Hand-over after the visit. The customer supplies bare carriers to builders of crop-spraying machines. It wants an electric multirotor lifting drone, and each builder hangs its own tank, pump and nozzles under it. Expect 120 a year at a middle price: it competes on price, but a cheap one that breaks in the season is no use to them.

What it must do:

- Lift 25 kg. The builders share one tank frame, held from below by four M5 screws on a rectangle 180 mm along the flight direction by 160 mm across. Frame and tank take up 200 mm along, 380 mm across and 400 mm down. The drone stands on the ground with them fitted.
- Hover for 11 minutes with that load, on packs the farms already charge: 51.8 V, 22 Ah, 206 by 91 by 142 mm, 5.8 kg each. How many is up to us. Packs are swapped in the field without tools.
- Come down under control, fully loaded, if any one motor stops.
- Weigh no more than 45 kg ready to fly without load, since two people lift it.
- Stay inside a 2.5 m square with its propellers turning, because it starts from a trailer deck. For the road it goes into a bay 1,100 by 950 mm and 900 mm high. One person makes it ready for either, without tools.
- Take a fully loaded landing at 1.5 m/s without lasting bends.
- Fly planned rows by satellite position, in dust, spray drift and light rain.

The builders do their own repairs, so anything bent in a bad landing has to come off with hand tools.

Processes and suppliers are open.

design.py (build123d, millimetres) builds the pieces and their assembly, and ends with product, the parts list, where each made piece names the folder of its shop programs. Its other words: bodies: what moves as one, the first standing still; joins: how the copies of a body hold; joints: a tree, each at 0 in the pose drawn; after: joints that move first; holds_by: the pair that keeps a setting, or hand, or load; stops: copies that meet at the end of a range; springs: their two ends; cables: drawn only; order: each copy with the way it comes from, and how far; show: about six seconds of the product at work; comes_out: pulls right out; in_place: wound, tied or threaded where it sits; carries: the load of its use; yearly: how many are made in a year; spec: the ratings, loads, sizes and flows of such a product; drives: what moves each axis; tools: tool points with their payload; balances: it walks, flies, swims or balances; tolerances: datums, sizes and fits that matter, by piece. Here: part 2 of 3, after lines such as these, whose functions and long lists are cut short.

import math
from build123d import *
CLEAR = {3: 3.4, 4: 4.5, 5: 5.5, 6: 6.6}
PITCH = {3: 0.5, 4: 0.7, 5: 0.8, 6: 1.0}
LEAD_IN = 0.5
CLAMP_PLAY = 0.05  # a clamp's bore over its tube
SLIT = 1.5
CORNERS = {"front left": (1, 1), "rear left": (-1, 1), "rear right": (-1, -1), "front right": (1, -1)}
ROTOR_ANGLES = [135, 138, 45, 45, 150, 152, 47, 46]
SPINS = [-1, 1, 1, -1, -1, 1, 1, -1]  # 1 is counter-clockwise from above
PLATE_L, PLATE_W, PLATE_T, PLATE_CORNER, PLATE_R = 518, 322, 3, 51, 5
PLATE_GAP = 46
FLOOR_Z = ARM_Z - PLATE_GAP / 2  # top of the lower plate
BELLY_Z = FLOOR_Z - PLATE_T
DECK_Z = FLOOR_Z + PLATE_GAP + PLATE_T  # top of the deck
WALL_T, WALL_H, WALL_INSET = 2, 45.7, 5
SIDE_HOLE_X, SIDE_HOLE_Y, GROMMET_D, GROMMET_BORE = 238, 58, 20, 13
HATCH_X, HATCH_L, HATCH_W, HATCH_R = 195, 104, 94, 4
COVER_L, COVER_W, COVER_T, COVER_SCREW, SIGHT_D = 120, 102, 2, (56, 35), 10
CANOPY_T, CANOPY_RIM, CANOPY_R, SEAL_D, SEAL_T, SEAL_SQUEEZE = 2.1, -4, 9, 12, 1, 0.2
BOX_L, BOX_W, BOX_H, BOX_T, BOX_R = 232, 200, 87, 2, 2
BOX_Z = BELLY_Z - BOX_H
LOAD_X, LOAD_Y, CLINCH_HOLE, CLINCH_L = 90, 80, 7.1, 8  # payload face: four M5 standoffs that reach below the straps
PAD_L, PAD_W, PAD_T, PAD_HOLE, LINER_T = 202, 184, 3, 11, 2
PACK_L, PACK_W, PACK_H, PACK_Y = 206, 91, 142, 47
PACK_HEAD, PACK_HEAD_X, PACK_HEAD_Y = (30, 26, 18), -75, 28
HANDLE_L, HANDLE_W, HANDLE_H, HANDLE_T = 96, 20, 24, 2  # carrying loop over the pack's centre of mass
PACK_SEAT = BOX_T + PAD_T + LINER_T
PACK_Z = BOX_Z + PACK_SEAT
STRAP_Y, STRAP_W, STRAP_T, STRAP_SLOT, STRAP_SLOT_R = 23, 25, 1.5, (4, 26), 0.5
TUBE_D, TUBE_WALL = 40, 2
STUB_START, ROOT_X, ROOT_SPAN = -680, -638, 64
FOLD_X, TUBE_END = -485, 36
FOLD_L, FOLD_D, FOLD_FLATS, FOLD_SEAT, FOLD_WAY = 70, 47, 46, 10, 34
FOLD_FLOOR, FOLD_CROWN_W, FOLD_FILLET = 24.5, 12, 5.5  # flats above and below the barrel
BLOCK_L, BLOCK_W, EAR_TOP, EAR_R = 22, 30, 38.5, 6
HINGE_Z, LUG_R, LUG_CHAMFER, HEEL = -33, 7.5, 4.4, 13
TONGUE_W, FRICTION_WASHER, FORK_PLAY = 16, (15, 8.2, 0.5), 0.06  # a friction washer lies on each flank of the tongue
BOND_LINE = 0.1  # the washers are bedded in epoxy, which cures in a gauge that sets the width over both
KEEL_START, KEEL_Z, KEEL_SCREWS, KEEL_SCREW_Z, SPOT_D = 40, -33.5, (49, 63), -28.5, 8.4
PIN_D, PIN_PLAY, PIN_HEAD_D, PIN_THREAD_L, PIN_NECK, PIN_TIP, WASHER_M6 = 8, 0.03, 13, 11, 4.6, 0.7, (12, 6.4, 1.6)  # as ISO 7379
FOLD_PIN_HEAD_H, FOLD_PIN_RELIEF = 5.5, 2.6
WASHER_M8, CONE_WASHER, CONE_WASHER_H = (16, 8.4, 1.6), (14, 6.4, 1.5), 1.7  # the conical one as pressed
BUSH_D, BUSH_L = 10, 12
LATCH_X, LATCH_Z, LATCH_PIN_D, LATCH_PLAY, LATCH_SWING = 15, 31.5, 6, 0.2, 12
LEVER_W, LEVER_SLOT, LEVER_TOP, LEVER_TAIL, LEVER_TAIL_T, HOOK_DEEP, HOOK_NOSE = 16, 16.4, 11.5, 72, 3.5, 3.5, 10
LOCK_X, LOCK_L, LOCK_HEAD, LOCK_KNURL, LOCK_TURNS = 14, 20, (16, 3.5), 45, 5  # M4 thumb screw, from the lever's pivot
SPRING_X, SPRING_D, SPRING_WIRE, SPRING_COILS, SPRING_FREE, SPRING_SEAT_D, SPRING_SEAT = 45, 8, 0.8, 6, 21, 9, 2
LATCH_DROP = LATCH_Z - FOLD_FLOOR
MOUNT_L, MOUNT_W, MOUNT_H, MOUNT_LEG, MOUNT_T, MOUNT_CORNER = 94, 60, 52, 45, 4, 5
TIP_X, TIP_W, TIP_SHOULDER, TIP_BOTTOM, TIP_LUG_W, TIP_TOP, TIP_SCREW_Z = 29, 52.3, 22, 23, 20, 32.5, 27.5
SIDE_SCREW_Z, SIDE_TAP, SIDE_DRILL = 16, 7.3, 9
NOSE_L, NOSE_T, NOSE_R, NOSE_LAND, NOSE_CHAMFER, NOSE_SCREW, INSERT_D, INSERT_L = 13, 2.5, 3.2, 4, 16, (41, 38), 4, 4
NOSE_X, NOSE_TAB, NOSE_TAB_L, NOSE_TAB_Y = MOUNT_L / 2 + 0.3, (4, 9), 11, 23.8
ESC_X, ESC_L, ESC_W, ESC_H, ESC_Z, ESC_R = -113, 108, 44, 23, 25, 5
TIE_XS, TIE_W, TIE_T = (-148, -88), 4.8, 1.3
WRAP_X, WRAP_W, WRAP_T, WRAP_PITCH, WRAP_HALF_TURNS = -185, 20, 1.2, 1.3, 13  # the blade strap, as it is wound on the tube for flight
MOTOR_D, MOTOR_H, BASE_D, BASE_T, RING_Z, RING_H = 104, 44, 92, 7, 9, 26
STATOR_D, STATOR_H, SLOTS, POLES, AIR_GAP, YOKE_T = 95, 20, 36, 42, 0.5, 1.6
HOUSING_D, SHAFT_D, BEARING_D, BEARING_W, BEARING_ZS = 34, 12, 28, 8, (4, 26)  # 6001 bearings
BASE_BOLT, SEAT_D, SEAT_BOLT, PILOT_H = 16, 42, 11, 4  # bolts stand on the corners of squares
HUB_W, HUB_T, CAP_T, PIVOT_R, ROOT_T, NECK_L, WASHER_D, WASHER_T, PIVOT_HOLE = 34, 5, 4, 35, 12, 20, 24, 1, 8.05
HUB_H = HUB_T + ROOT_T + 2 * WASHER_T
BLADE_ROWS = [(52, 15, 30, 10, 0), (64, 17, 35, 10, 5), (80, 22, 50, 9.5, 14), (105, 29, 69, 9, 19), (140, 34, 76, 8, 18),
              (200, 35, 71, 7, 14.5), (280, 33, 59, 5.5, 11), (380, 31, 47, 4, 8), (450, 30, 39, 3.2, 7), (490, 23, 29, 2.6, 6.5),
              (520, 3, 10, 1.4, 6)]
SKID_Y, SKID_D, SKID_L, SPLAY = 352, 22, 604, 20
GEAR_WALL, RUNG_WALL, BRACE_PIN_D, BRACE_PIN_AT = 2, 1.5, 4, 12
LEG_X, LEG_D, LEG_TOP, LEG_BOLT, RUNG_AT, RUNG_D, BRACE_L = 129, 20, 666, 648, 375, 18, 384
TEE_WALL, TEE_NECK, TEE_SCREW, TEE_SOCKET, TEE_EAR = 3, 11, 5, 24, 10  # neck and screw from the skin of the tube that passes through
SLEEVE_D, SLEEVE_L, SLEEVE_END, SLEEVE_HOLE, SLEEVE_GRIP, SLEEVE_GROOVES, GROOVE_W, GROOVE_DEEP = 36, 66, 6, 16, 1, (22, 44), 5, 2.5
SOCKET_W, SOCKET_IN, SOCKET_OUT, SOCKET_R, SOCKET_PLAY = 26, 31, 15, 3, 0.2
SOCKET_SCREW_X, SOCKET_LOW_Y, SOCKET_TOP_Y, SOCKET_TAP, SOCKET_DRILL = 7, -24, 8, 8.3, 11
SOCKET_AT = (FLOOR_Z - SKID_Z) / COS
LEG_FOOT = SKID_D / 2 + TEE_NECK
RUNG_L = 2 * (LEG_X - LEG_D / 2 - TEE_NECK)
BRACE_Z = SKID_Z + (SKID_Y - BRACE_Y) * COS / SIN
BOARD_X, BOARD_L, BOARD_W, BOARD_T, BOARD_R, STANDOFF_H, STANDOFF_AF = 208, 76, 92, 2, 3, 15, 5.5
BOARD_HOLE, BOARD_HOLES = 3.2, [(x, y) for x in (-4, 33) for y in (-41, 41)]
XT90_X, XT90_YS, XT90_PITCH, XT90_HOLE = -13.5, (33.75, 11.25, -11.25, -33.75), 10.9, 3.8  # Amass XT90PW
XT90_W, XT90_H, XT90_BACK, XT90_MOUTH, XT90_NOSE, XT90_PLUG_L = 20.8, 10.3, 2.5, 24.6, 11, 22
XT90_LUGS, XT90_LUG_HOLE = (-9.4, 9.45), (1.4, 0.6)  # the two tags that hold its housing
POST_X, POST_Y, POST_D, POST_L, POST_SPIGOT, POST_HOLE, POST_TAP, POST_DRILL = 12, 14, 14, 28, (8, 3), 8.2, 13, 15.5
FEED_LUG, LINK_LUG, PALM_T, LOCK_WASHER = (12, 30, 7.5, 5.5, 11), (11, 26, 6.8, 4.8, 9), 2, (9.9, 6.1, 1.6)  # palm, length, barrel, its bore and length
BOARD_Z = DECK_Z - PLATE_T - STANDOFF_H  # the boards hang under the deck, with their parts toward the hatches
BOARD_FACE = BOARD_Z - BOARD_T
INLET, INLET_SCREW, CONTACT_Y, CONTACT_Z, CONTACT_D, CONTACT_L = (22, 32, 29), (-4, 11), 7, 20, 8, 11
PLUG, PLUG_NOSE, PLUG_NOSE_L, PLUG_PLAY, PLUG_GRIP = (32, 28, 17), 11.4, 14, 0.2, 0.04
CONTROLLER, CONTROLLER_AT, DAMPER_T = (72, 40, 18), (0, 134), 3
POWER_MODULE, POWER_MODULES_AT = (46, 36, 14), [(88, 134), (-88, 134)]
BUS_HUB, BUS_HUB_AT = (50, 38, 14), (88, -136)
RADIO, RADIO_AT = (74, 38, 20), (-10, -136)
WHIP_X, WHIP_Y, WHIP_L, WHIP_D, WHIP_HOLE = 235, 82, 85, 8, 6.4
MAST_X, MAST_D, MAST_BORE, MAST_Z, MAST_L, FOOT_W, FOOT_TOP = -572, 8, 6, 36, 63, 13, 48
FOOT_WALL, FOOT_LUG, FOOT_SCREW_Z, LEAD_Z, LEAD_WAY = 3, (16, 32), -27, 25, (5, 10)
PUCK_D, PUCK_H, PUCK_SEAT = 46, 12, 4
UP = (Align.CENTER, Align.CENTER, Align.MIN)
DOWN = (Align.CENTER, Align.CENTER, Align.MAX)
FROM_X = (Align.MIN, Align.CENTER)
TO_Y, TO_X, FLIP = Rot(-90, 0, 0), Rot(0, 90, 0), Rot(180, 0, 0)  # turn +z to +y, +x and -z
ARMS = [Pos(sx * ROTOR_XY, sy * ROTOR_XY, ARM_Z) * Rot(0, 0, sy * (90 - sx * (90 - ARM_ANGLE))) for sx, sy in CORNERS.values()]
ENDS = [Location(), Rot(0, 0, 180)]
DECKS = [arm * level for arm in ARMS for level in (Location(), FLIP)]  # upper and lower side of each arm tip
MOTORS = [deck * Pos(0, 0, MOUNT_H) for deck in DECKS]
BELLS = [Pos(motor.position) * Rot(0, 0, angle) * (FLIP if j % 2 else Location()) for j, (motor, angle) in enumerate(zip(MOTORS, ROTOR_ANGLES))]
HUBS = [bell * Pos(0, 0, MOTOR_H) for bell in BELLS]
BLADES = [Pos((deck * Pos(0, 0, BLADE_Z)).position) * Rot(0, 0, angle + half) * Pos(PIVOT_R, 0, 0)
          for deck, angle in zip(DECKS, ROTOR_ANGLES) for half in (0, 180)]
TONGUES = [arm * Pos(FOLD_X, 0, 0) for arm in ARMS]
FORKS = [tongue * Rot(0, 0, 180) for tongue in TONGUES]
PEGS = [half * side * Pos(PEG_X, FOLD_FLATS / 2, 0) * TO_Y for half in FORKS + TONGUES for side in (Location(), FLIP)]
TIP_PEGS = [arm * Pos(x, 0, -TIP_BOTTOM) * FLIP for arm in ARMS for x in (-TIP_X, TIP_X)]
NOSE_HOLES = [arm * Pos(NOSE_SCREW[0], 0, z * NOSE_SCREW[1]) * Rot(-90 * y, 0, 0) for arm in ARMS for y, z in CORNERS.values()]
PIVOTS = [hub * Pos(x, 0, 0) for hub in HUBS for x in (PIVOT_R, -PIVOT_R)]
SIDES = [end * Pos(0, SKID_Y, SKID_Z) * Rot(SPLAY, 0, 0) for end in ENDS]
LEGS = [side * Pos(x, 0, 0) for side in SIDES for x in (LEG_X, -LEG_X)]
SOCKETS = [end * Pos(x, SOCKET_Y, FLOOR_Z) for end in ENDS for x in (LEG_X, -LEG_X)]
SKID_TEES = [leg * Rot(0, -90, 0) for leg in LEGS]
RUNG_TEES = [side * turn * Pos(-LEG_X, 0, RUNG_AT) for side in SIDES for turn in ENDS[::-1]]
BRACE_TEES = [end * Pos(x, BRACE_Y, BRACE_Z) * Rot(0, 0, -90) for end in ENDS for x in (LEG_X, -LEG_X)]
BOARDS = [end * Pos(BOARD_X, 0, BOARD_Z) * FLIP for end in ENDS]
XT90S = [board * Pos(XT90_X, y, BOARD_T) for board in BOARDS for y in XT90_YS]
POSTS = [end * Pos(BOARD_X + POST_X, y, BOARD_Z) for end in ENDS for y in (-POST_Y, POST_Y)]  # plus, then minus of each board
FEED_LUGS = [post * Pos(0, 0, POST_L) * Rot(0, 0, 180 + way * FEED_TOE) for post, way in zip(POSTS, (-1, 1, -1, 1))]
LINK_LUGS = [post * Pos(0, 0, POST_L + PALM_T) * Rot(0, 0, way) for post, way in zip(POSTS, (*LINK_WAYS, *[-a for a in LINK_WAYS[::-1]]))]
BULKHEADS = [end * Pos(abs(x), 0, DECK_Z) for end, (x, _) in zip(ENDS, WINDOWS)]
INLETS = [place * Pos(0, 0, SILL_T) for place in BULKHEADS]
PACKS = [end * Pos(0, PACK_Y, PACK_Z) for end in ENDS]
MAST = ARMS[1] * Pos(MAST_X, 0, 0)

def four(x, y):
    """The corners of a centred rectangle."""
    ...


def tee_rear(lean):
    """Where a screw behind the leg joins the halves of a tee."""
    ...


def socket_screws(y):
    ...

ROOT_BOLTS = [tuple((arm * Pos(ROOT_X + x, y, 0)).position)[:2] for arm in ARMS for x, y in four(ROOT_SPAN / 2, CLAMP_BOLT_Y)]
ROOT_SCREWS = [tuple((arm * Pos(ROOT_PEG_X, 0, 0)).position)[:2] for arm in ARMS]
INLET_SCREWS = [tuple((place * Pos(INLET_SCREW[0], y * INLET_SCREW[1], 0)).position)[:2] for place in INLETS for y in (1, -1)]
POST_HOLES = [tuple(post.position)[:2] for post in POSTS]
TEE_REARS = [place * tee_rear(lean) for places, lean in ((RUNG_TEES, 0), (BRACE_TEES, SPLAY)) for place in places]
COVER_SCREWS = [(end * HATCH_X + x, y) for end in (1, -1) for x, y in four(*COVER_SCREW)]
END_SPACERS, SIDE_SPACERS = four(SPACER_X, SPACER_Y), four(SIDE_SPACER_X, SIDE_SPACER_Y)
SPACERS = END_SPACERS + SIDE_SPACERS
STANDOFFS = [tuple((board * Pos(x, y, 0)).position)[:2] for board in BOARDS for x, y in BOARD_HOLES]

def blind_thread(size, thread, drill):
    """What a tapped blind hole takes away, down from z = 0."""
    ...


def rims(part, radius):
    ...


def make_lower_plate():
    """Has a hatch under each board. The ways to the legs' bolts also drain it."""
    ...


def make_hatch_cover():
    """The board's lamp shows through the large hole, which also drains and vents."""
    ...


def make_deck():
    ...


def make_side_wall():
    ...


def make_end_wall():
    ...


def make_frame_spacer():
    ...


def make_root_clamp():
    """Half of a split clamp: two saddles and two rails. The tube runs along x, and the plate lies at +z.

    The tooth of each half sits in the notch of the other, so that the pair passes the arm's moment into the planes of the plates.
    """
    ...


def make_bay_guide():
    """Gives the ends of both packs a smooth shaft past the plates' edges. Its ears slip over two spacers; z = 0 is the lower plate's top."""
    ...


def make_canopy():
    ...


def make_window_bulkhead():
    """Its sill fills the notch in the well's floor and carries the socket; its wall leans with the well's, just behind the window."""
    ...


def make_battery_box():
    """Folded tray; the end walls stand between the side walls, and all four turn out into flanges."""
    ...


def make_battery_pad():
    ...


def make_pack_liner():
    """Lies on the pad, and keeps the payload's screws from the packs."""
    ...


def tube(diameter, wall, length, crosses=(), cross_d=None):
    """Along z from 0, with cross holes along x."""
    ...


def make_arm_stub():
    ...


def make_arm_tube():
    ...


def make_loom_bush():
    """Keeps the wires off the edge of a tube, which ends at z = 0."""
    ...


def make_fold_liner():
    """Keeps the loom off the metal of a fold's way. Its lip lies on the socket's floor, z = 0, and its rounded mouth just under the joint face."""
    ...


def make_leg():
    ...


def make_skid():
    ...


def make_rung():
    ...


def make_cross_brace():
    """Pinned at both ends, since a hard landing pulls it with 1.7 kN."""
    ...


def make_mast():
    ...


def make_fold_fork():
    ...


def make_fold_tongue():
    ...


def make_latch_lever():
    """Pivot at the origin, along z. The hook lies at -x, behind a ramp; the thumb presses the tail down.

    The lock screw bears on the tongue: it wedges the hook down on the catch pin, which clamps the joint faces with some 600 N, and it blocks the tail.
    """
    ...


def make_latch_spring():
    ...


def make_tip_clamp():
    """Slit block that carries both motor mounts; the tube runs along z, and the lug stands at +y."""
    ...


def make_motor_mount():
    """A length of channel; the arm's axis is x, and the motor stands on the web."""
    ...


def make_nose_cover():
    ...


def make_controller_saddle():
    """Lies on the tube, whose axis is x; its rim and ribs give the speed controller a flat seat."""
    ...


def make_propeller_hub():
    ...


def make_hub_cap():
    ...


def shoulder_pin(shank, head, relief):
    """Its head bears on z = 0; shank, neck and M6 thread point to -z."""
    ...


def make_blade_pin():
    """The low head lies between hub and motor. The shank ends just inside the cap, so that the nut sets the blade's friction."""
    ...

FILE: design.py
# ================================================================ landing gear
def tee(host, branch, lean, half=0):
    """Split tee: one screw through its neck closes both the ring and the socket. The socket points along +x; the ring leans toward it from z.

    On a leg it parts into halves, which meet behind the leg and are bored together: 1 lies under the screws' heads, and -1 has the threads.
    """
    r, neck = host / 2 + TEE_WALL, host / 2 + TEE_NECK
    ring = Plane(Rot(0, lean, 0)).offset(neck * math.sin(math.radians(lean)))
    with BuildPart() as part:
        with BuildSketch(ring):
            Circle(r)
            Rectangle(2 * neck, 2 * r, align=FROM_X)
            Circle((host + CLAMP_PLAY) / 2, mode=Mode.SUBTRACT)
        extrude(amount=r, both=True)
        split(bisect_by=Plane.YZ.offset(neck), keep=Keep.BOTTOM)
        if half:
            with BuildSketch(ring):
                Rectangle(neck, host, align=(Align.MAX, Align.CENTER))
                Circle((host + TEE_WALL) / 2, mode=Mode.SUBTRACT)
            extrude(amount=TEE_EAR / 2, both=True)
        with BuildSketch(Plane.YZ.offset(neck)):
            Circle(branch / 2 + TEE_WALL)
            Circle((branch + CLAMP_PLAY) / 2, mode=Mode.SUBTRACT)
        extrude(amount=TEE_SOCKET)
        chamfer([rims(part, (branch + CLAMP_PLAY) / 2).sort_by(Axis.X)[-1], rims(part, (host + CLAMP_PLAY) / 2).sort_by(Axis.Z)[-1]], LEAD_IN)
        with Locations(Pos(host / 2 + TEE_SCREW, 0, 0) * TO_Y):
            Hole(4 / 2)
            Cylinder(CLEAR[4] / 2, r, align=UP, mode=Mode.SUBTRACT)
        with BuildSketch(ring):
            Rectangle(4 * neck, SLIT, align=FROM_X)
        extrude(amount=3 * r, both=True, mode=Mode.SUBTRACT)
        if half:
            with Locations(tee_rear(lean) * TO_Y):
                Hole(4 / 2)
                Cylinder(CLEAR[4] / 2, r, align=UP, mode=Mode.SUBTRACT)
            with Locations((0, -2 * half * neck, 0)):
                Box(8 * neck, 4 * neck, 8 * neck, mode=Mode.SUBTRACT)
    return part.part


def make_skid_tee():
    return tee(SKID_D, LEG_D, 0)


def make_rung_tee():
    return pinned_tee(0, -1)


def make_rung_tee_cap():
    return pinned_tee(0, 1)


def pinned_tee(lean, half):
    blank = tee(LEG_D, RUNG_D, lean, half)
    with BuildPart() as part:
        add(blank)
        with Locations(Pos(LEG_D / 2 + TEE_NECK + BRACE_PIN_AT, 0, 0) * TO_Y):
            Hole(BRACE_PIN_D / 2)
    return part.part


def make_brace_tee():
    return pinned_tee(SPLAY, -1)


def make_brace_tee_cap():
    return pinned_tee(SPLAY, 1)


def make_leg_socket():
    """Stands between the plates; the leg's axis leaves its underside at the origin, and +y is outboard."""
    along_leg = Rot(SPLAY, 0, 0)
    with BuildPart() as socket:
        with BuildSketch():
            with Locations((0, (SOCKET_OUT - SOCKET_IN) / 2)):
                RectangleRounded(SOCKET_W, SOCKET_IN + SOCKET_OUT, SOCKET_R)
        extrude(amount=PLATE_GAP)
        with Locations(along_leg * Pos(0, 0, LEG_TOP - SOCKET_AT)):
            Cylinder((LEG_D + SOCKET_PLAY) / 2, 2 * PLATE_GAP, align=DOWN, mode=Mode.SUBTRACT)
        with Locations(along_leg * Pos(0, 0, LEG_BOLT - SOCKET_AT) * TO_X):
            Hole(CLEAR[4] / 2)
        hole = blind_thread(4, SOCKET_TAP, SOCKET_DRILL)
        for x in (-SOCKET_SCREW_X, SOCKET_SCREW_X):
            with Locations(Pos(x, SOCKET_TOP_Y, PLATE_GAP), Pos(x, SOCKET_LOW_Y, 0) * FLIP):
                add(hole, mode=Mode.SUBTRACT)
    return socket.part


def make_skid_sleeve():
    """Ribbed rubber foot; the skid comes in from -z and ends at z = 0."""
    with BuildPart() as sleeve:
        with Locations((0, 0, SLEEVE_END)):
            Cylinder(SLEEVE_D / 2, SLEEVE_L, align=DOWN)
        fillet(sleeve.edges().filter_by(GeomType.CIRCLE), 3)
        with BuildSketch(Plane.XZ):
            with Locations(*[(SLEEVE_D / 2 + GROOVE_W / 2 - GROOVE_DEEP, SLEEVE_END - z) for z in SLEEVE_GROOVES]):
                Circle(GROOVE_W / 2)
        revolve(axis=Axis.Z, mode=Mode.SUBTRACT)
        Cylinder((SKID_D - SLEEVE_GRIP) / 2, SLEEVE_L, align=DOWN, mode=Mode.SUBTRACT)
        Hole(SLEEVE_HOLE / 2)
    return sleeve.part


def make_mast_foot():
    """Slit ring round the stub, whose axis is x; the lead leaves the mast's socket toward the body."""
    with BuildPart() as foot:
        with BuildSketch(Plane.YZ):
            Circle(TUBE_D / 2 + FOOT_WALL)
            Rectangle(*FOOT_LUG, align=(Align.CENTER, Align.MAX))
        extrude(amount=FOOT_W / 2, both=True)
        Cylinder(FOOT_W / 2 - 0.5, FOOT_TOP, align=UP)
        with Locations(TO_X):
            Hole(TUBE_D / 2 + 0.05)
        with Locations((0, 0, FOOT_TOP)):
            CounterBoreHole(MAST_BORE / 2, MAST_D / 2 + 0.1, FOOT_TOP - MAST_Z, depth=FOOT_TOP - LEAD_Z)
        with Locations((0, 0, LEAD_Z)):
            Box(FOOT_W, *LEAD_WAY, align=(Align.MAX, Align.CENTER, Align.MIN), mode=Mode.SUBTRACT)
        with Locations(Pos(0, 0, FOOT_SCREW_Z) * TO_Y):
            Hole(CLEAR[4] / 2)
        Box(FOOT_W, SLIT, TUBE_D, align=DOWN, mode=Mode.SUBTRACT)
    return foot.part


# ================================================================ electrics
def make_distribution_board():
    with BuildPart() as board:
        with BuildSketch():
            RectangleRounded(BOARD_L, BOARD_W, BOARD_R)
        extrude(amount=BOARD_T)
        with Locations(*BOARD_HOLES):
            Hole(BOARD_HOLE / 2)
        with BuildSketch():
            for side in (1, -1):
                with Locations(*[(XT90_X, y + side * XT90_PITCH / 2) for y in XT90_YS]):
                    Circle(XT90_HOLE / 2)
                with Locations(*[(XT90_X + XT90_LUGS[0], y + side * XT90_LUGS[1]) for y in XT90_YS]):
                    SlotOverall(*XT90_LUG_HOLE)
                with Locations((POST_X, side * POST_Y)):
                    Circle(POST_HOLE / 2)
        extrude(amount=BOARD_T, mode=Mode.SUBTRACT)
    return board.part


def make_power_post():
    """Soldered into the board on the bench; it rises through a grommet in the deck, and takes the lugs of the heavy leads."""
    with BuildPart() as post:
        Cylinder(POST_D / 2, POST_L, align=UP)
        Cylinder(POST_SPIGOT[0] / 2, POST_SPIGOT[1], align=DOWN)
        chamfer([post.edges().filter_by(GeomType.CIRCLE).sort_by(Axis.Z)[k] for k in (0, -1)], LEAD_IN)
        hole = blind_thread(6, POST_TAP, POST_DRILL)
        with Locations((0, 0, POST_L)):
            add(hole, mode=Mode.SUBTRACT)
    return post.part


def make_damping_pad():
    with BuildPart() as pad:
        with BuildSketch():
            RectangleRounded(CONTROLLER[0] - 4, CONTROLLER[1] - 4, 4)
        extrude(amount=DAMPER_T)
    return pad.part


# ================================================================ bought units
def make_motor_base():
    with BuildPart() as base:
        Cylinder(BASE_D / 2, BASE_T, align=UP)
        chamfer(base.edges().sort_by(Axis.Z)[0], 3)
        Cylinder(HOUSING_D / 2, BEARING_ZS[1] + BEARING_W, align=UP)
        Hole(BEARING_D / 2 - 2)
        Cylinder(BEARING_D / 2, BEARING_ZS[0] + BEARING_W, align=UP, mode=Mode.SUBTRACT)
        with Locations((0, 0, BEARING_ZS[1])):
            Cylinder(BEARING_D / 2, BEARING_W, align=UP, mode=Mode.SUBTRACT)
        with Locations(*four(BASE_BOLT, BASE_BOLT)):
            Hole(5 / 2)
        with BuildSketch():
            with PolarLocations(34, 5, -108, 270):
                SlotOverall(24, 10, rotation=90)  # air inlets and drains
        extrude(amount=BASE_T, mode=Mode.SUBTRACT)
    return base.part


def make_motor_stator():
    with BuildPart() as stator:
        with Locations((0, 0, RING_Z + RING_H / 2)):
            Cylinder(STATOR_D / 2, STATOR_H)
            Cylinder(STATOR_D / 2 - 2, RING_H - 2)  # the coils' heads
            Cylinder(33, RING_H, mode=Mode.SUBTRACT)
            Cylinder(33, STATOR_H / 2)
            Cylinder(HOUSING_D / 2, RING_H, mode=Mode.SUBTRACT)
            with PolarLocations(STATOR_D / 2, SLOTS):
                Box(22, 1.2, RING_H, mode=Mode.SUBTRACT)
            with PolarLocations(25, 6):
                Cylinder(6, RING_H, mode=Mode.SUBTRACT)
    return stator.part


def make_motor_bearing():
    with BuildPart() as bearing:
        Cylinder(BEARING_D / 2, BEARING_W, align=UP)
        Hole(SHAFT_D / 2 + 0.02)
        with BuildSketch(Plane.XY, Plane.XY.offset(BEARING_W)):
            Circle(BEARING_D / 2 - 2.2)
            Circle(SHAFT_D / 2 + 2.5, mode=Mode.SUBTRACT)
        extrude(amount=0.5, both=True, mode=Mode.SUBTRACT)  # the seals lie below the rings
    return bearing.part


def make_motor_magnet_ring():
    with BuildPart() as ring:
        with BuildSketch(Plane.XY.offset(RING_Z)):
            Circle(MOTOR_D / 2)
            Circle(MOTOR_D / 2 - YOKE_T, mode=Mode.SUBTRACT)
        extrude(amount=RING_H)
        with Locations((0, 0, RING_Z + RING_H / 2)):
            with PolarLocations(STATOR_D / 2 + AIR_GAP, POLES):
                Box(3, 6, STATOR_H, align=(Align.MIN, Align.CENTER, Align.CENTER))
    return ring.part


def make_motor_bell():
    """Vented cap with the shaft; a shoulder and a collar hold it, with the bearings between them."""
    rim, r, upper = RING_Z + RING_H, MOTOR_D / 2, BEARING_ZS[1] + BEARING_W + 0.05
    with BuildPart() as bell:
        with BuildSketch(Plane.XZ):
            Polygon((0, 1), (8, 1), (8, BEARING_ZS[0] - 0.05), (SHAFT_D / 2, BEARING_ZS[0] - 0.05), (SHAFT_D / 2, upper), (8, upper), (8, rim + 0.5),
                    (SEAT_D / 2, rim + 0.5), (SEAT_D / 2 + 2, rim + 2), (r - 5, rim + 1), (r - 5, rim), (r, rim), (r, rim + 2), (r - 4, rim + 4),
                    (SEAT_D / 2 + 5, rim + 5), (SEAT_D / 2, MOTOR_H), (SHAFT_D / 2, MOTOR_H), (SHAFT_D / 2, MOTOR_H + PILOT_H - LEAD_IN),
                    (SHAFT_D / 2 - LEAD_IN, MOTOR_H + PILOT_H), (0, MOTOR_H + PILOT_H), align=None)
        revolve(axis=Axis.Z)
        with Locations(*four(SEAT_BOLT, SEAT_BOLT)):
            Hole(4 / 2)
        with PolarLocations(37, 8, 22.5):
            Hole(8)
    return bell.part


def blade(hand):
    """Folding blade along +x from its pivot; hand 1 turns counter-clockwise. Its sections are cambered ovals that thin toward the trailing edge."""
    with BuildPart() as part:
        for radius, lead, chord, thick, angle in BLADE_ROWS:
            foil = min(1, (radius - BLADE_ROWS[0][0]) / 50)
            points = []
            for k in range(14):
                turn = 2 * math.pi * k / 14
                across, high = math.cos(turn), math.sin(turn)
                y = lead - chord * (1 - across) / 2
                z = thick / 2 * high * (1 + 0.5 * foil * across) + 0.03 * foil * chord * high ** 2
                points.append(Vector(y, z).rotate(Axis.Z, angle))
            with BuildSketch(Plane.YZ.offset(radius - PIVOT_R)):
                with BuildLine():
                    Spline(*[(hand * p.X, p.Y) for p in points], periodic=True)
                make_face()
        loft()
        with BuildSketch():
            Circle(HUB_W / 2)
            Rectangle(NECK_L, HUB_W, align=FROM_X)
        extrude(amount=ROOT_T / 2, both=True)
        Hole(PIVOT_HOLE / 2)
    return part.part


def make_ccw_blade():
    return blade(1)


def make_cw_blade():
    return blade(-1)


def make_speed_controller():
    with BuildPart() as esc:
        with BuildSketch(Plane.YZ):
            RectangleRounded(ESC_W, ESC_H, ESC_R, align=(Align.CENTER, Align.MIN))
        extrude(amount=ESC_L / 2, both=True)
        chamfer(esc.edges().group_by(Axis.X)[0] + esc.edges().group_by(Axis.X)[-1], 2)
        with Locations((0, 0, ESC_H)):
            with GridLocations(0, 4.5, 1, 8):
                Box(ESC_L - 12, 2.5, 8, mode=Mode.SUBTRACT)  # cooling fins
    return esc.part


def band(width, height, radius, broad, thick):
    """A closed strap round a rounded rectangle in the plane YZ."""
    with BuildPart(mode=Mode.PRIVATE) as loop:
        with BuildSketch(Plane.YZ):
            RectangleRounded(width + 2 * thick, height + 2 * thick, radius + thick)
            RectangleRounded(width, height, radius, mode=Mode.SUBTRACT)
        extrude(amount=broad / 2, both=True)
    return loop.part


def make_cable_tie():
    strap = band(ESC_W, 2 * (ESC_Z + ESC_H), ESC_R, TIE_W, TIE_T)
    with BuildPart() as tie:
        add(strap)
        with Locations((0, 0, -ESC_Z - ESC_H - 0.5)):
            Box(7.9, 8, 5.6, align=DOWN)
    return tie.part


def make_battery_strap():
    strap = band(PACK_L, PACK_H + PACK_SEAT, 0.1, STRAP_W, STRAP_T)
    with BuildPart() as loop:
        add(strap)
        with Locations((0, 30, (PACK_H + PACK_SEAT) / 2 + STRAP_T)):
            Box(STRAP_W, 70, STRAP_T, align=UP)  # the hook-and-loop lap
    return loop.part


def half_ring(radius, thick):
    with BuildSketch(mode=Mode.PRIVATE) as ring:
        Circle(radius + thick)
        Circle(radius, mode=Mode.SUBTRACT)
        split(bisect_by=Plane.XZ, keep=Keep.BOTTOM)
    return ring.sketch


def make_blade_strap():
    """For transport it is unwound but for one turn, and ties the four folded blades to the arm, so that the rotors can't turn."""
    with BuildPart() as strap:
        with BuildSketch(Plane.YZ):
            for k in range(WRAP_HALF_TURNS):
                r = (TUBE_D + k * WRAP_PITCH) / 2
                with Locations(Pos(k % 2 * WRAP_PITCH / 2, 0) * Rot(0, 0, 180 * k)):
                    add(half_ring(r, WRAP_T))
        extrude(amount=WRAP_W / 2, both=True)
    return strap.part


def make_battery_pack():
    with BuildPart() as pack:
        Box(PACK_L, PACK_W, PACK_H, align=UP)
        fillet(pack.edges().filter_by(Axis.Z), 6)
        fillet(pack.edges().group_by(Axis.Z)[0] + pack.edges().group_by(Axis.Z)[-1], 2)
        with BuildSketch(Plane.XY.offset(PACK_H)):
            with Locations((PACK_HEAD_X, PACK_HEAD_Y)):
                RectangleRounded(*PACK_HEAD[:2], 3)
        extrude(amount=PACK_HEAD[2])
        with BuildSketch(Plane.XZ.shift_origin((0, 0, PACK_H))):
            RectangleRounded(HANDLE_L, 2 * HANDLE_H, HANDLE_H / 2)
            RectangleRounded(HANDLE_L - 2 * HANDLE_T, 2 * (HANDLE_H - HANDLE_T), HANDLE_H / 2 - HANDLE_T, mode=Mode.SUBTRACT)
        extrude(amount=HANDLE_W / 2, both=True)
    return pack.part


def inlet_section(play=0.0):
    with BuildSketch(mode=Mode.PRIVATE) as section:
        Rectangle(INLET[1] + 2 * play, INLET[2] + play, align=(Align.CENTER, Align.MIN))
        chamfer(section.vertices().group_by(Axis.Y)[-1], 3)
    return section.sketch


def plug_noses(size):
    """Plus is square and minus round, so that the plug goes in one way only."""
    with BuildSketch(mode=Mode.PRIVATE) as noses:
        with Locations((-CONTACT_Y, 0)):
            RectangleRounded(size, size, 1)
        with Locations((CONTACT_Y, 0)):
            Circle(size / 2)
    return noses.sketch


def make_battery_socket():
    """Opens toward -x. Its pins end 4 deep in bores that are too narrow for a finger."""
    mouth, deep = Plane.YZ.shift_origin((0, 0, CONTACT_Z)).offset(-INLET[0] / 2), PLUG_NOSE_L + 1
    with BuildPart() as socket:
        extrude(Plane.YZ * inlet_section(), INLET[0] / 2, both=True)
        extrude(mouth * plug_noses(PLUG_NOSE + PLUG_PLAY), deep, dir=(1, 0, 0), mode=Mode.SUBTRACT)
        with Locations(mouth.offset(deep)):
            with GridLocations(2 * CONTACT_Y, 0, 2, 1):
                Cylinder(CONTACT_D / 2, CONTACT_L, align=DOWN)
        with Locations(*[Pos(INLET_SCREW[0], y * INLET_SCREW[1], 0) * FLIP for y in (1, -1)]):
            Hole(3 / 2, 7)
    return socket.part


def make_battery_plug():
    """The pack's half: its live contacts lie inside the two noses, which point along +x from its face at x = 0."""
    with BuildPart() as plug:
        Box(*PLUG, align=(Align.MAX, Align.CENTER, Align.CENTER))
        chamfer(plug.edges().filter_by(Axis.X), 2)
        with Locations((-PLUG[0] / 2, 0, 0)):
            with GridLocations(5, PLUG[1], 5, 2):
                Box(2, 2, PLUG[2], mode=Mode.SUBTRACT)  # grip
        extrude(Plane.YZ * plug_noses(PLUG_NOSE), PLUG_NOSE_L, dir=(1, 0, 0))
        with Locations(Plane.YZ.offset(PLUG_NOSE_L)):
            with GridLocations(2 * CONTACT_Y, 0, 2, 1):
                Hole((CONTACT_D - PLUG_GRIP) / 2, CONTACT_L)
    return plug.part


def xt90_nose(grip=0.0):
    with BuildSketch(mode=Mode.PRIVATE) as nose:
        with Locations((0, XT90_H / 2)):
            Rectangle(XT90_W - 2 + grip, XT90_H - 2 + grip)
        chamfer(nose.vertices().group_by(Axis.X)[0], 2.5)  # the key, on the side of minus
    return Plane.YZ.offset(-XT90_MOUTH) * nose.sketch


def make_xt90_socket():
    """Amass XT90PW-M; its pins stand either side of the origin, and its shroud opens toward -x."""
    nose = xt90_nose()
    with BuildPart() as socket:
        with Locations((XT90_BACK, 0, 0)):
            Box(XT90_BACK + XT90_MOUTH, XT90_W, XT90_H, align=(Align.MAX, Align.CENTER, Align.MIN))
        extrude(nose, XT90_NOSE + 0.3, dir=(1, 0, 0), mode=Mode.SUBTRACT)
        with GridLocations(0, XT90_PITCH, 1, 2):
            Cylinder(XT90_HOLE / 2 - 0.05, 3.5, align=DOWN)
    return socket.part


def make_xt90_plug():
    nose = xt90_nose(PLUG_GRIP)
    with BuildPart() as plug:
        with Locations((-XT90_MOUTH, 0, 0)):
            Box(XT90_PLUG_L, XT90_W, XT90_H, align=(Align.MAX, Align.CENTER, Align.MIN))
        extrude(nose, XT90_NOSE, dir=(1, 0, 0))
    return plug.part


def cable_lug(palm, length, barrel, bore, crimp):
    """Its palm lies on z = 0 round an M6 screw, and the lead leaves along +x."""
    end = length - palm / 2
    with BuildPart() as lug:
        with BuildSketch():
            Circle(palm / 2)
            Rectangle(palm / 2 + 0.1, palm, align=FROM_X)
            Circle(WASHER_M6[1] / 2, mode=Mode.SUBTRACT)
        extrude(amount=PALM_T)
        with BuildSketch(Plane.YZ.offset(palm / 2)):
            RectangleRounded(palm, PALM_T, 0.2 * PALM_T, align=(Align.CENTER, Align.MIN))
        with BuildSketch(Plane.YZ.offset(end - crimp)):
            RectangleRounded(barrel, barrel, barrel / 2 - 0.02, align=(Align.CENTER, Align.MIN))
        loft()
        with Locations(Pos(end, 0, barrel / 2) * TO_X):
            Cylinder(barrel / 2, crimp, align=DOWN)
            Cylinder(bore / 2, crimp, align=DOWN, mode=Mode.SUBTRACT)
    return lug.part


def module(size, ports):
    """A cased module with a row of sockets in each end."""
    with BuildPart(mode=Mode.PRIVATE) as case:
        with BuildSketch():
            RectangleRounded(*size[:2], 3)
        extrude(amount=size[2])
        chamfer(case.edges().group_by(Axis.Z)[-1], 1)
        with Locations((0, 0, size[2] / 2)):
            with GridLocations(size[0], 10, 2, ports):
                Box(2, 8, 5, mode=Mode.SUBTRACT)
    return case.part


def make_flight_controller():
    return module(CONTROLLER, 3)


def make_power_module():
    return module(POWER_MODULE, 2)


def make_bus_hub():
    return module(BUS_HUB, 3)


def make_radio_unit():
    case = module(RADIO, 3)
    with BuildPart() as radio:
        add(case)
        with BuildSketch(Plane.XY.offset(RADIO[2])):
            Circle(14)
            Circle(5, mode=Mode.SUBTRACT)
            with PolarLocations(9, 7):
                Rectangle(14, 1.5, rotation=25, mode=Mode.SUBTRACT)
        extrude(amount=-4, mode=Mode.SUBTRACT)  # its fan
    return radio.part


def make_whip_antenna():
    with BuildPart() as whip:
        Cylinder(5, 14, align=DOWN)
        Cone(WHIP_D / 2 - 1, WHIP_D / 2, WHIP_L, align=DOWN)
        fillet(whip.edges().sort_by(Axis.Z)[0], 2)
        Cylinder(6 / 2, 10, align=UP)
    return whip.part


def make_satellite_antenna():
    with BuildPart() as puck:
        Cylinder(PUCK_D / 2, PUCK_H, align=UP)
        fillet(puck.edges().sort_by(Axis.Z)[-1], 5)
        chamfer(puck.edges().sort_by(Axis.Z)[0], 2.5)
        Cylinder(MAST_D / 2 + 0.05, PUCK_SEAT, align=UP, mode=Mode.SUBTRACT)
    return puck.part


# ================================================================ standard parts
def cap_screw(size, length):
    """ISO 4762."""
    head, key = {3: (5.5, 2.5), 4: (7, 3), 5: (8.5, 4)}[size]
    with BuildPart() as screw:
        Cylinder(head / 2, size, align=UP)
        Cylinder(size / 2, length, align=DOWN)
        chamfer([screw.edges().sort_by(Axis.Z)[k] for k in (0, -1)], size / 10)
        with BuildSketch(Plane.XY.offset(size)):
            RegularPolygon(key / 2, 6, major_radius=False)
        extrude(amount=-0.55 * size, mode=Mode.SUBTRACT)
    return screw.part


def button_screw(size, length):
    """ISO 7380."""
    head, high, key = {3: (5.7, 1.65, 2), 4: (7.6, 2.2, 2.5), 6: (10.5, 3.3, 4)}[size]
    with BuildPart() as screw:
        with BuildSketch(Plane.XZ):
            with BuildLine():
                Polyline((0.6 * key, high), (0, high), (0, -length), (0.4 * size, -length), (size / 2, 0.1 * size - length), (size / 2, 0),
                         (head / 2, 0), (head / 2, 0.15 * high))
                RadiusArc((head / 2, 0.15 * high), (0.6 * key, high), -0.6 * head)
            make_face()
        revolve(axis=Axis.Z)
        with BuildSketch(Plane.XY.offset(high)):
            RegularPolygon(key / 2, 6, major_radius=False)
        extrude(amount=-0.6 * high, mode=Mode.SUBTRACT)
    return screw.part


def hexagon(size, flats, high, collar=0):
    """A nut; with a collar, ISO 10511."""
    with BuildPart() as nut:
        with BuildSketch():
            RegularPolygon(flats / 2, 6, major_radius=False)
        extrude(amount=high)
        if collar:
            Cylinder(0.47 * flats, high + collar, align=UP)
            fillet(nut.edges().sort_by(Axis.Z)[-1], 0.5)
        Hole(size / 2)
    return nut.part


def make_clinch_nut():
    return tube(CLINCH_HOLE, (CLINCH_HOLE - 5) / 2, CLINCH_L)


def make_lock_screw():
    """DIN 653."""
    head, high = LOCK_HEAD
    with BuildPart() as screw:
        Cylinder(head / 2, high, align=UP)
        Cylinder(4 / 2, LOCK_L, align=DOWN)
        chamfer([*rims(screw, head / 2), rims(screw, 4 / 2).sort_by(Axis.Z)[0]], 0.4)
        with Locations((0, 0, high / 2)):
            with PolarLocations(head / 2, LOCK_KNURL):
                Box(0.6, 0.6, high, rotation=(0, 0, 45), mode=Mode.SUBTRACT)
    return screw.part


def make_cone_washer():
    """DIN 6796; its outer edge stands on z = 0."""
    outside, bore, thick = CONE_WASHER
    with BuildPart() as washer:
        with BuildSketch(Plane.XZ):
            Polygon((outside / 2, 0), (outside / 2, thick), (bore / 2, CONE_WASHER_H), (bore / 2, CONE_WASHER_H - thick), align=None)
        revolve(axis=Axis.Z)
    return washer.part


def make_fold_pin():
    """ISO 7379."""
    turned = shoulder_pin(BLOCK_W, FOLD_PIN_HEAD_H, FOLD_PIN_RELIEF)
    with BuildPart() as pin:
        add(turned)
        with BuildSketch(pin.faces().sort_by(Axis.Z)[-1]):
            RegularPolygon(4 / 2, 6, major_radius=False)
        extrude(amount=-3.3, mode=Mode.SUBTRACT)
    return pin.part


def spring_pin(diameter, length):
    """ISO 8752, as it sits in its hole; the slot faces -x, in the line of the load."""
    with BuildPart() as pin:
        Cylinder(diameter / 2, length)
        chamfer(pin.edges().filter_by(GeomType.CIRCLE), 0.2 * diameter, 0.1 * diameter)
        Hole(0.3 * diameter)
        Box(diameter, 0.12 * diameter, length, align=(Align.MAX, Align.CENTER, Align.CENTER), mode=Mode.SUBTRACT)
    return pin.part


def make_nose_insert():
    with BuildPart() as insert:
        Cylinder(INSERT_D / 2, INSERT_L, align=DOWN)
        Hole(3 / 2)
    return insert.part


def flat_washer(outside, bore, thick):
    return tube(outside, (outside - bore) / 2, thick)


def make_standoff():
    with BuildPart() as standoff:
        Cylinder(0.59 * STANDOFF_AF, STANDOFF_H, align=UP)
        chamfer(standoff.edges().filter_by(GeomType.CIRCLE), 0.08 * STANDOFF_AF)
        with BuildSketch():
            RegularPolygon(STANDOFF_AF / 2, 6, major_radius=False, rotation=30)
        extrude(amount=STANDOFF_H, mode=Mode.INTERSECT)
        Hole(3 / 2)
    return standoff.part


def grommet(hole, bore):
    with BuildPart() as ring:
        with Locations((0, 0, 1), (0, 0, -PLATE_T - 1)):
            Cylinder(hole / 2 + 2.5, 2)
        fillet(ring.edges().filter_by(GeomType.CIRCLE), 0.8)
        Cylinder(hole / 2, PLATE_T, align=DOWN)
        Hole(bore / 2)
        fillet(rims(ring, bore / 2), 0.4)
    return ring.part


if __name__ == "__main__":
    root_clamp, tip_clamp, mount, nose, saddle = make_root_clamp(), make_tip_clamp(), make_motor_mount(), make_nose_cover(), make_controller_saddle()
    side_wall, end_wall, spacer, leg_socket = make_side_wall(), make_end_wall(), make_frame_spacer(), make_leg_socket()
    stub, arm_tube, fork, tongue, pin = make_arm_stub(), make_arm_tube(), make_fold_fork(), make_fold_tongue(), make_fold_pin()
    lever, spring, lock_screw, bush, liner = make_latch_lever(), make_latch_spring(), make_lock_screw(), tube(BUSH_D, 1, BUSH_L), make_fold_liner()
    latch_pin, brace_pin = spring_pin(LATCH_PIN_D, BLOCK_W), spring_pin(BRACE_PIN_D, RUNG_D + 2 * TEE_WALL)
    base, stator, bearing, ring, bell = make_motor_base(), make_motor_stator(), make_motor_bearing(), make_motor_magnet_ring(), make_motor_bell()
    hub, cap, ccw_blade, cw_blade, esc, tie = make_propeller_hub(), make_hub_cap(), make_ccw_blade(), make_cw_blade(), make_speed_controller(), make_cable_tie()
    leg, skid, rung, brace, sleeve = make_leg(), make_skid(), make_rung(), make_cross_brace(), make_skid_sleeve()
    skid_tee, rung_tee, brace_tee = make_skid_tee(), make_rung_tee(), make_brace_tee()
    rung_tee_cap, brace_tee_cap = make_rung_tee_cap(), make_brace_tee_cap()
    board, xt90_socket, xt90_plug, whip = make_distribution_board(), make_xt90_socket(), make_xt90_plug(), make_whip_antenna()
    pack, strap, inlet, plug = make_battery_pack(), make_battery_strap(), make_battery_socket(), make_battery_plug()
    deck_grommet, bulkhead, power_module, blade_strap = grommet(GROMMET_D, GROMMET_BORE), make_window_bulkhead(), make_power_module(), make_blade_strap()
    post, feed_lug, link_lug = make_power_post(), cable_lug(*FEED_LUG), cable_lug(*LINK_LUG)
    hatch_cover, blade_pin, loom_bush, bay_guide = make_hatch_cover(), make_blade_pin(), make_loom_bush(), make_bay_guide()
    insert, standoff, clinch_nut = make_nose_insert(), make_standoff(), make_clinch_nut()
    m3x8, m3x10, m5x10, m5x60 = cap_screw(3, 8), cap_screw(3, 10), cap_screw(5, 10), cap_screw(5, 60)
    m4x16, m4x20, m4x25, m4x30, m4x35 = (cap_screw(4, length) for length in (16, 20, 25, 30, 35))
    m3x5_button, m3x8_button, m6x16_button = button_screw(3, 5), button_screw(3, 8), button_screw(6, 16)
    m4x5_button, m4x8_button, m4x10_button, m4x12_button = (button_screw(4, length) for length in (5, 8, 10, 12))
    m4_nut, m5_nut, m6_nut, thin_nut = hexagon(4, 7, 3.2, 1.8), hexagon(5, 8, 4.7, 1.5), hexagon(6, 10, 5.2, 1.8), hexagon(6, 10, 3)
    washer, m6_washer, seal = flat_washer(WASHER_D, PIN_D + 0.4, WASHER_T), flat_washer(*WASHER_M6), flat_washer(SEAL_D, 4, SEAL_T)
    m8_washer, cone_washer, friction_washer, lock_washer = flat_washer(*WASHER_M8), make_cone_washer(), flat_washer(*FRICTION_WASHER), flat_washer(*LOCK_WASHER)
    across_arm = Rot(90, 90, 0)  # a clamp's z along the arm, and its y up
    stand = Rot(90, 0, 0)
    assembly = Compound(children=[
        Pos(0, 0, BELLY_Z) * make_lower_plate(),  # Lower plate-1
        Pos(0, 0, DECK_Z - PLATE_T) * make_deck(),  # Deck-1
        *[end * Pos(0, WALL_INSET + WALL_T / 2 - PLATE_W / 2, FLOOR_Z + WALL_H / 2) * stand * side_wall for end in ENDS],  # Side wall
        *[end * Pos(PLATE_L / 2 - WALL_INSET - WALL_T / 2, 0, FLOOR_Z + WALL_H / 2) * across_arm * end_wall for end in ENDS],  # End wall
        *[Pos(x, y, FLOOR_Z) * spacer for x, y in SPACERS],  # Frame spacer
        *[end * Pos(0, 0, FLOOR_Z) * bay_guide for end in ENDS],  # Bay guide
        *[end * Pos(HATCH_X, 0, BELLY_Z - COVER_T) * hatch_cover for end in ENDS],  # Hatch cover
        *[Pos(x, y, BELLY_Z - COVER_T) * FLIP * m3x5_button for x, y in COVER_SCREWS],  # Hatch screw, nylon patch
        Pos(0, 0, DECK_Z) * make_canopy(),  # Canopy-1
        *[Pos(x, y, DECK_Z + CANOPY_T) * seal for x, y in END_SPACERS],  # Canopy washer
        *[Pos(x, y, DECK_Z + CANOPY_T + SEAL_T - SEAL_SQUEEZE) * m4x12_button for x, y in END_SPACERS],  # Canopy screw, nylon patch
        Pos(0, 0, BOX_Z) * make_battery_box(),  # Battery box-1
        *[Pos(x, y, BELLY_Z - BOX_T) * FLIP * m4x12_button for x, y in SPACERS],  # Box screw, thread lock
        *[Pos(x, y, BOX_Z + BOX_T) * FLIP * clinch_nut for x, y in four(LOAD_X, LOAD_Y)],  # Payload nut
        Pos(0, 0, BOX_Z + BOX_T) * make_battery_pad(),  # Battery pad-1
        Pos(0, 0, PACK_Z - LINER_T) * make_pack_liner(),  # Pack liner-1
        *[place * pack for place in PACKS],  # Battery pack
        *[place * Pos(0, STRAP_Y - PACK_Y, (PACK_H - PACK_SEAT) / 2) * Rot(0, 0, 90) * strap for place in PACKS],  # Battery strap
        *[place * bulkhead for place in BULKHEADS],  # Window bulkhead
        *[place * inlet for place in INLETS],  # Battery socket

        *[Pos(x, y, DECK_Z - PLATE_T) * FLIP * m3x10 for x, y in INLET_SCREWS],  # Socket screw, thread lock
        *[place * Pos(-INLET[0] / 2, 0, CONTACT_Z) * plug for place in INLETS],  # Battery plug
        *[Pos(x, y, DECK_Z) * deck_grommet for x, y in POST_HOLES],  # Main grommet
        *[Pos(x, y, DECK_Z) * deck_grommet for x, y in four(SIDE_HOLE_X, SIDE_HOLE_Y)],  # Side grommet
        *[place * board for place in BOARDS],  # Distribution board
        *[Pos(x, y, BOARD_Z) * standoff for x, y in STANDOFFS],  # Board standoff
        *[Pos(x, y, DECK_Z) * m3x8 for x, y in STANDOFFS],  # Standoff screw, thread lock
        *[Pos(x, y, BOARD_FACE) * FLIP * m3x8 for x, y in STANDOFFS],  # Board screw, thread lock
        *[place * xt90_socket for place in XT90S],  # XT90 socket
        *[place * xt90_plug for place in XT90S],  # XT90 plug
        *[place * post for place in POSTS],  # Power post
        *[place * feed_lug for place in FEED_LUGS],  # Feed lug
        *[place * link_lug for place in LINK_LUGS],  # Link lug
        *[place * Pos(0, 0, PALM_T) * lock_washer for place in LINK_LUGS],  # Terminal washer
        *[place * Pos(0, 0, PALM_T + LOCK_WASHER[2]) * m6x16_button for place in LINK_LUGS],  # Terminal screw
        Pos(*CONTROLLER_AT, DECK_Z) * make_damping_pad(),  # Damping pad-1
        Pos(*CONTROLLER_AT, DECK_Z + DAMPER_T) * make_flight_controller(),  # Flight controller-1
        *[Pos(x, y, DECK_Z) * power_module for x, y in POWER_MODULES_AT],  # Power module
        Pos(*BUS_HUB_AT, DECK_Z) * make_bus_hub(),  # Bus hub-1
        Pos(*RADIO_AT, DECK_Z) * make_radio_unit(),  # Radio unit-1
        *[Pos(WHIP_X, y, BELLY_Z) * whip for y in (WHIP_Y, -WHIP_Y)],  # Whip antenna
        *[Pos(WHIP_X, y, FLOOR_Z) * thin_nut for y in (WHIP_Y, -WHIP_Y)],  # Antenna nut, thread lock
        MAST * make_mast_foot(),  # Mast foot-1
        MAST * Pos(0, FOOT_LUG[0] / 2, FOOT_SCREW_Z) * TO_Y * m4x25,  # Mast screw-1
        MAST * Pos(0, -FOOT_LUG[0] / 2, FOOT_SCREW_Z) * TO_Y * FLIP * m4_nut,  # Mast nut-1
        MAST * Pos(0, 0, MAST_Z) * make_mast(),  # Mast-1
        MAST * Pos(0, 0, MAST_Z + MAST_L - PUCK_SEAT) * make_satellite_antenna(),  # Satellite antenna-1
        *[place * leg_socket for place in SOCKETS],  # Leg socket
        *[Pos(x, y, BELLY_Z) * FLIP * m4x10_button for x, y in socket_screws(SOCKET_LOW_Y)],  # Lower frame screw, thread lock
        *[Pos(x, y, DECK_Z) * m4x10_button for x, y in socket_screws(SOCKET_TOP_Y) + SIDE_SPACERS],  # Upper frame screw, thread lock
        *[place * Pos(0, 0, LEG_FOOT) * leg for place in LEGS],  # Leg
        *[side * turn * Pos(LEG_X - SOCKET_W / 2, 0, LEG_BOLT) * TO_X * FLIP * m4x35 for side in SIDES for turn in ENDS],  # Leg bolt
        *[side * turn * Pos(LEG_X + SOCKET_W / 2, 0, LEG_BOLT) * TO_X * m4_nut for side in SIDES for turn in ENDS],  # Leg nut
        *[side * Pos(-SKID_L / 2, 0, 0) * TO_X * skid for side in SIDES],  # Skid
        *[side * turn * Pos(SKID_L / 2, 0, 0) * TO_X * sleeve for side in SIDES for turn in ENDS],  # Skid sleeve
        *[side * Pos(-RUNG_L / 2, 0, RUNG_AT) * TO_X * Rot(0, 0, 90) * rung for side in SIDES],  # Rung
        *[Pos(x, -BRACE_L / 2, BRACE_Z) * TO_Y * brace for x in (LEG_X, -LEG_X)],  # Cross brace
        *[place * skid_tee for place in SKID_TEES],  # Skid tee
        *[place * rung_tee for place in RUNG_TEES],  # Rung tee
        *[place * rung_tee_cap for place in RUNG_TEES],  # Rung tee cap
        *[place * brace_tee for place in BRACE_TEES],  # Brace tee
        *[place * brace_tee_cap for place in BRACE_TEES],  # Brace tee cap
        *[place * Pos(0, LEG_D / 2, 0) * TO_Y * m4x20 for place in TEE_REARS],  # Tee screw, thread lock
        *[place * Pos(SKID_D / 2 + TEE_SCREW, SKID_D / 2 + TEE_WALL, 0) * TO_Y * m4x25 for place in SKID_TEES],  # Skid screw, thread lock
        *[place * Pos(LEG_D / 2 + TEE_SCREW, LEG_D / 2 + TEE_WALL, 0) * TO_Y * m4x25 for place in RUNG_TEES],  # Rung screw, thread lock
        *[place * Pos(LEG_D / 2 + TEE_SCREW, LEG_D / 2 + TEE_WALL, 0) * TO_Y * m4x25 for place in BRACE_TEES],  # Brace screw, thread lock
        *[place * Pos(LEG_D / 2 + TEE_NECK + BRACE_PIN_AT, 0, 0) * TO_Y * brace_pin for place in BRACE_TEES],  # Brace pin
        *[place * Pos(LEG_D / 2 + TEE_NECK + BRACE_PIN_AT, 0, 0) * TO_Y * brace_pin for place in RUNG_TEES],  # Rung pin
        *[arm * Pos(ROOT_X, 0, 0) * level * root_clamp for level in (FLIP, Location()) for arm in ARMS],  # Root clamp
        *[Pos(x, y, DECK_Z) * m5x60 for x, y in ROOT_BOLTS],  # Root bolt
        *[Pos(x, y, BELLY_Z) * FLIP * m5_nut for x, y in ROOT_BOLTS],  # Root nut
        *[Pos(x, y, BELLY_Z) * FLIP * m4x8_button for x, y in ROOT_SCREWS],  # Root screw, thread lock
        *[place * Pos(FOLD_SEAT, 0, 0) * across_arm * stub for place in FORKS],  # Arm stub
        *[place * Pos(FOLD_SEAT, 0, 0) * across_arm * arm_tube for place in TONGUES],  # Arm tube
        *[arm * Pos(x, 0, 0) * Rot(0, turn, 0) * loom_bush for x, turn in ((STUB_START, -90), (TUBE_END, 90)) for arm in ARMS],  # Loom bush
        *[place * fork for place in FORKS],  # Fold fork
        *[place * tongue for place in TONGUES],  # Fold tongue
        *[place * Pos(x, TONGUE_W / 2, KEEL_SCREW_Z) * TO_Y * m4x16 for place in FORKS + TONGUES for x in KEEL_SCREWS],  # Fold screw, thread lock
        *[place * m4x5_button for place in PEGS + TIP_PEGS],  # Tube screw, thread lock
        *[place * Pos(FOLD_SEAT, 0, 0) * TO_X * liner for place in FORKS + TONGUES],  # Fold liner
        *[place * Pos(0, -BUSH_L / 2, HINGE_Z) * TO_Y * bush for place in TONGUES],  # Fold bush
        *[place * Pos(0, 0, HINGE_Z) * side * Pos(0, TONGUE_W / 2 + BOND_LINE, 0) * TO_Y * friction_washer for place in TONGUES for side in (Location(), FLIP)],  # Friction washer
        *[place * Pos(0, BLOCK_W / 2 + WASHER_M8[2], HINGE_Z) * TO_Y * pin for place in FORKS],  # Fold pin
        *[place * Pos(0, BLOCK_W / 2, HINGE_Z) * TO_Y * m8_washer for place in FORKS],  # Fold washer
        *[place * Pos(0, -BLOCK_W / 2, HINGE_Z) * TO_Y * FLIP * cone_washer for place in FORKS],  # Fold spring washer
        *[place * Pos(0, -BLOCK_W / 2 - CONE_WASHER_H, HINGE_Z) * TO_Y * FLIP * m6_nut for place in FORKS],  # Fold nut
        *[place * Pos(LATCH_X, 0, LATCH_Z) * TO_Y * latch_pin for place in FORKS],  # Catch pin
        *[place * Pos(LATCH_X, 0, LATCH_Z) * TO_Y * latch_pin for place in TONGUES],  # Lever pin
        *[place * Pos(LATCH_X, 0, LATCH_Z) * stand * lever for place in TONGUES],  # Latch lever
        *[place * Pos(SPRING_X, 0, FOLD_FLOOR - SPRING_SEAT) * spring for place in TONGUES],  # Latch spring
        *[place * Pos(LATCH_X + LOCK_X, 0, FOLD_FLOOR + LOCK_L) * lock_screw for place in TONGUES],  # Lock screw, nylon patch
        *[arm * Pos(x, 0, 0) * across_arm * tip_clamp for arm in ARMS for x in (-TIP_X, TIP_X)],  # Tip clamp
        *[arm * Pos(x, TIP_LUG_W / 2, TIP_SCREW_Z) * TO_Y * m4x20 for arm in ARMS for x in (-TIP_X, TIP_X)],  # Tip screw, thread lock
        *[deck * mount for deck in DECKS],  # Motor mount
        *[deck * Pos(x, y, SIDE_SCREW_Z) * Rot(-math.copysign(90, y), 0, 0) * m4x10_button for deck in DECKS for x, y in four(TIP_X, MOUNT_W / 2)],  # Mount screw, thread lock
        *[arm * nose for arm in ARMS],  # Nose cover
        *[place * Pos(0, 0, NOSE_TAB_Y + NOSE_TAB[0] / 2) * insert for place in NOSE_HOLES],  # Nose insert
        *[place * Pos(0, 0, MOUNT_W / 2) * m3x8_button for place in NOSE_HOLES],  # Nose screw, nylon patch
        *[deck * Pos(ESC_X, 0, 0) * saddle for deck in DECKS],  # Controller saddle
        *[deck * Pos(ESC_X, 0, ESC_Z) * esc for deck in DECKS],  # Speed controller
        *[arm * Pos(x, 0, 0) * tie for arm in ARMS for x in TIE_XS],  # Cable tie
        *[arm * Pos(WRAP_X, 0, 0) * blade_strap for arm in ARMS],  # Blade strap
        *[place * base for place in MOTORS],  # Motor base
        *[place * stator for place in MOTORS],  # Motor stator
        *[place * Pos(0, 0, z) * bearing for place in MOTORS for z in BEARING_ZS],  # Motor bearing
        *[place * ring for place in BELLS],  # Motor magnet ring
        *[place * bell for place in BELLS],  # Motor bell
        *[place * Pos(x, y, -MOUNT_T) * FLIP * m5x10 for place in MOTORS for x, y in four(BASE_BOLT, BASE_BOLT)],  # Motor screw, thread lock
        *[place * hub for place in HUBS],  # Propeller hub
        *[place * Pos(0, 0, HUB_H) * cap for place in HUBS],  # Hub cap
        *[place * Pos(x, y, HUB_H + CAP_T) * m4x30 for place in HUBS for x, y in four(SEAT_BOLT, SEAT_BOLT)],  # Hub screw, thread lock
        *[place * FLIP * blade_pin for place in PIVOTS],  # Blade pin
        *[place * Pos(0, 0, HUB_H + CAP_T) * m6_washer for place in PIVOTS],  # Cap washer
        *[place * Pos(0, 0, HUB_H + CAP_T + WASHER_M6[2]) * m6_nut for place in PIVOTS],  # Blade nut
        *[place * Pos(x, 0, z) * washer for place in HUBS for z in (HUB_T, HUB_H - WASHER_T) for x in (PIVOT_R, -PIVOT_R)],  # Blade washer
        *[place * ccw_blade for i, place in enumerate(BLADES) if SPINS[i // 2] > 0],  # CCW propeller blade
        *[place * cw_blade for i, place in enumerate(BLADES) if SPINS[i // 2] < 0],  # CW propeller blade
    ])


# ================================================================ product
def copies(name, count, k=0):
    """The k-th run of count copies of a piece."""
    return [f"{name}-{k * count + i + 1}" for i in range(count)]


def at(place, x=0, y=0, z=0):
    return [round(v, 3) for v in (place * Pos(x, y, z)).position]


def aim(place, x=0, y=0, z=0):
    return [round(v, 5) for v in (place * Pos(x, y, z)).position - place.position]


def made(folder, material, finish, **more):
    return {"folder": folder, "material": material, "finish": finish, **more}


def bought(name, material, finish, grams, **more):
    return {"bought": name, "material": material, "finish": finish, "grams": grams, **more}


def screw(name):
    return {"bought": name, "material": "stainless steel A2", "finish": "stainless steel"}


def threads(size, spots, start, end, male=False, pitch=None):
    return [{"male": male, "d": size, "pitch": pitch or PITCH[size], "from": [x, y, start], "to": [x, y, end]} for x, y in spots]


def put(names, way=(0, 0, 1), travel=40):
    return {"put": [names] if isinstance(names, str) else names, "from": list(way), "travel": travel}


def group(name, steps, way=(0, 0, 1), travel=60):
    return [{"group": name, "steps": steps}, put("@" + name, way, travel)]


ALU, HARD_ALU, STAINLESS, BLACK = "aluminium 6061-T6", "aluminium 7075-T6", "stainless steel 420", "black anodised"
PLATING = HARD_ALU
LAMINATE = "phenolic laminate"
TUBING = ALU
GEAR_TUBING = HARD_ALU  # legs and skids spring back from 95 J, 1.8 m/s of sink at 60 kg
MOTOR = "brushless outrunner motor 9520, 80 KV, 14S, 90 A peak, shaft 12"
TOP_RPM = 3200
WORLD, DOWNWARD = Location(), (0, 0, -1)
ARM_NAMES = [f"{corner} arm" for corner in CORNERS]
LATCH_NAMES = [f"{corner} latch" for corner in CORNERS]
LOCK_NAMES = [f"{corner} lock" for corner in CORNERS]
LOCK_OPEN, LOCK_OUT = 360 * LOCK_TURNS, 360 * math.ceil((LATCH_DROP + LEVER_TOP) / PITCH[4])
ROTOR_NAMES = [f"{corner} {level} rotor" for corner in CORNERS for level in ("upper", "lower")]
BLADE_NAMES = [f"{rotor} blade {half}" for rotor in ROTOR_NAMES for half in "AB"]
BLADE_COPIES = [name for j, spin in enumerate(SPINS) for name in copies("CCW propeller blade" if spin > 0 else "CW propeller blade", 2, j // 2)]
ARM_PARTS = {"Fold tongue": 1, "Arm tube": 1, "Fold bush": 1, "Friction washer": 2, "Lever pin": 1, "Latch spring": 1, "Tip clamp": 2, "Tip screw, thread lock": 2,
             "Motor mount": 2, "Mount screw, thread lock": 8, "Nose cover": 1, "Nose insert": 4, "Nose screw, nylon patch": 4, "Controller saddle": 2,
             "Speed controller": 2, "Cable tie": 2, "Blade strap": 1, "Motor base": 2, "Motor stator": 2, "Motor bearing": 4, "Motor screw, thread lock": 8}
ROTOR_PARTS = {"Motor magnet ring": 1, "Motor bell": 1, "Propeller hub": 1, "Hub cap": 1, "Hub screw, thread lock": 4, "Blade pin": 2,
               "Cap washer": 2, "Blade nut": 2, "Blade washer": 4}
BLADE_STOW = 85


def stowed(j):
    """Joint values that set the j-th hub across its arm and lay both blades back along it, as they are before the arm folds."""
    across = ARMS[j // 2].orientation.Z + 90 - ROTOR_ANGLES[j]
    half_turns = round(across / 180)
    way = -1 if half_turns % 2 else 1
    return {ROTOR_NAMES[j]: round(across - 180 * half_turns, 1), BLADE_NAMES[2 * j]: way * BLADE_STOW, BLADE_NAMES[2 * j + 1]: -way * BLADE_STOW}


def parts_of(table, k):
    return [copy for name, count in table.items() for copy in copies(name, count, k)]
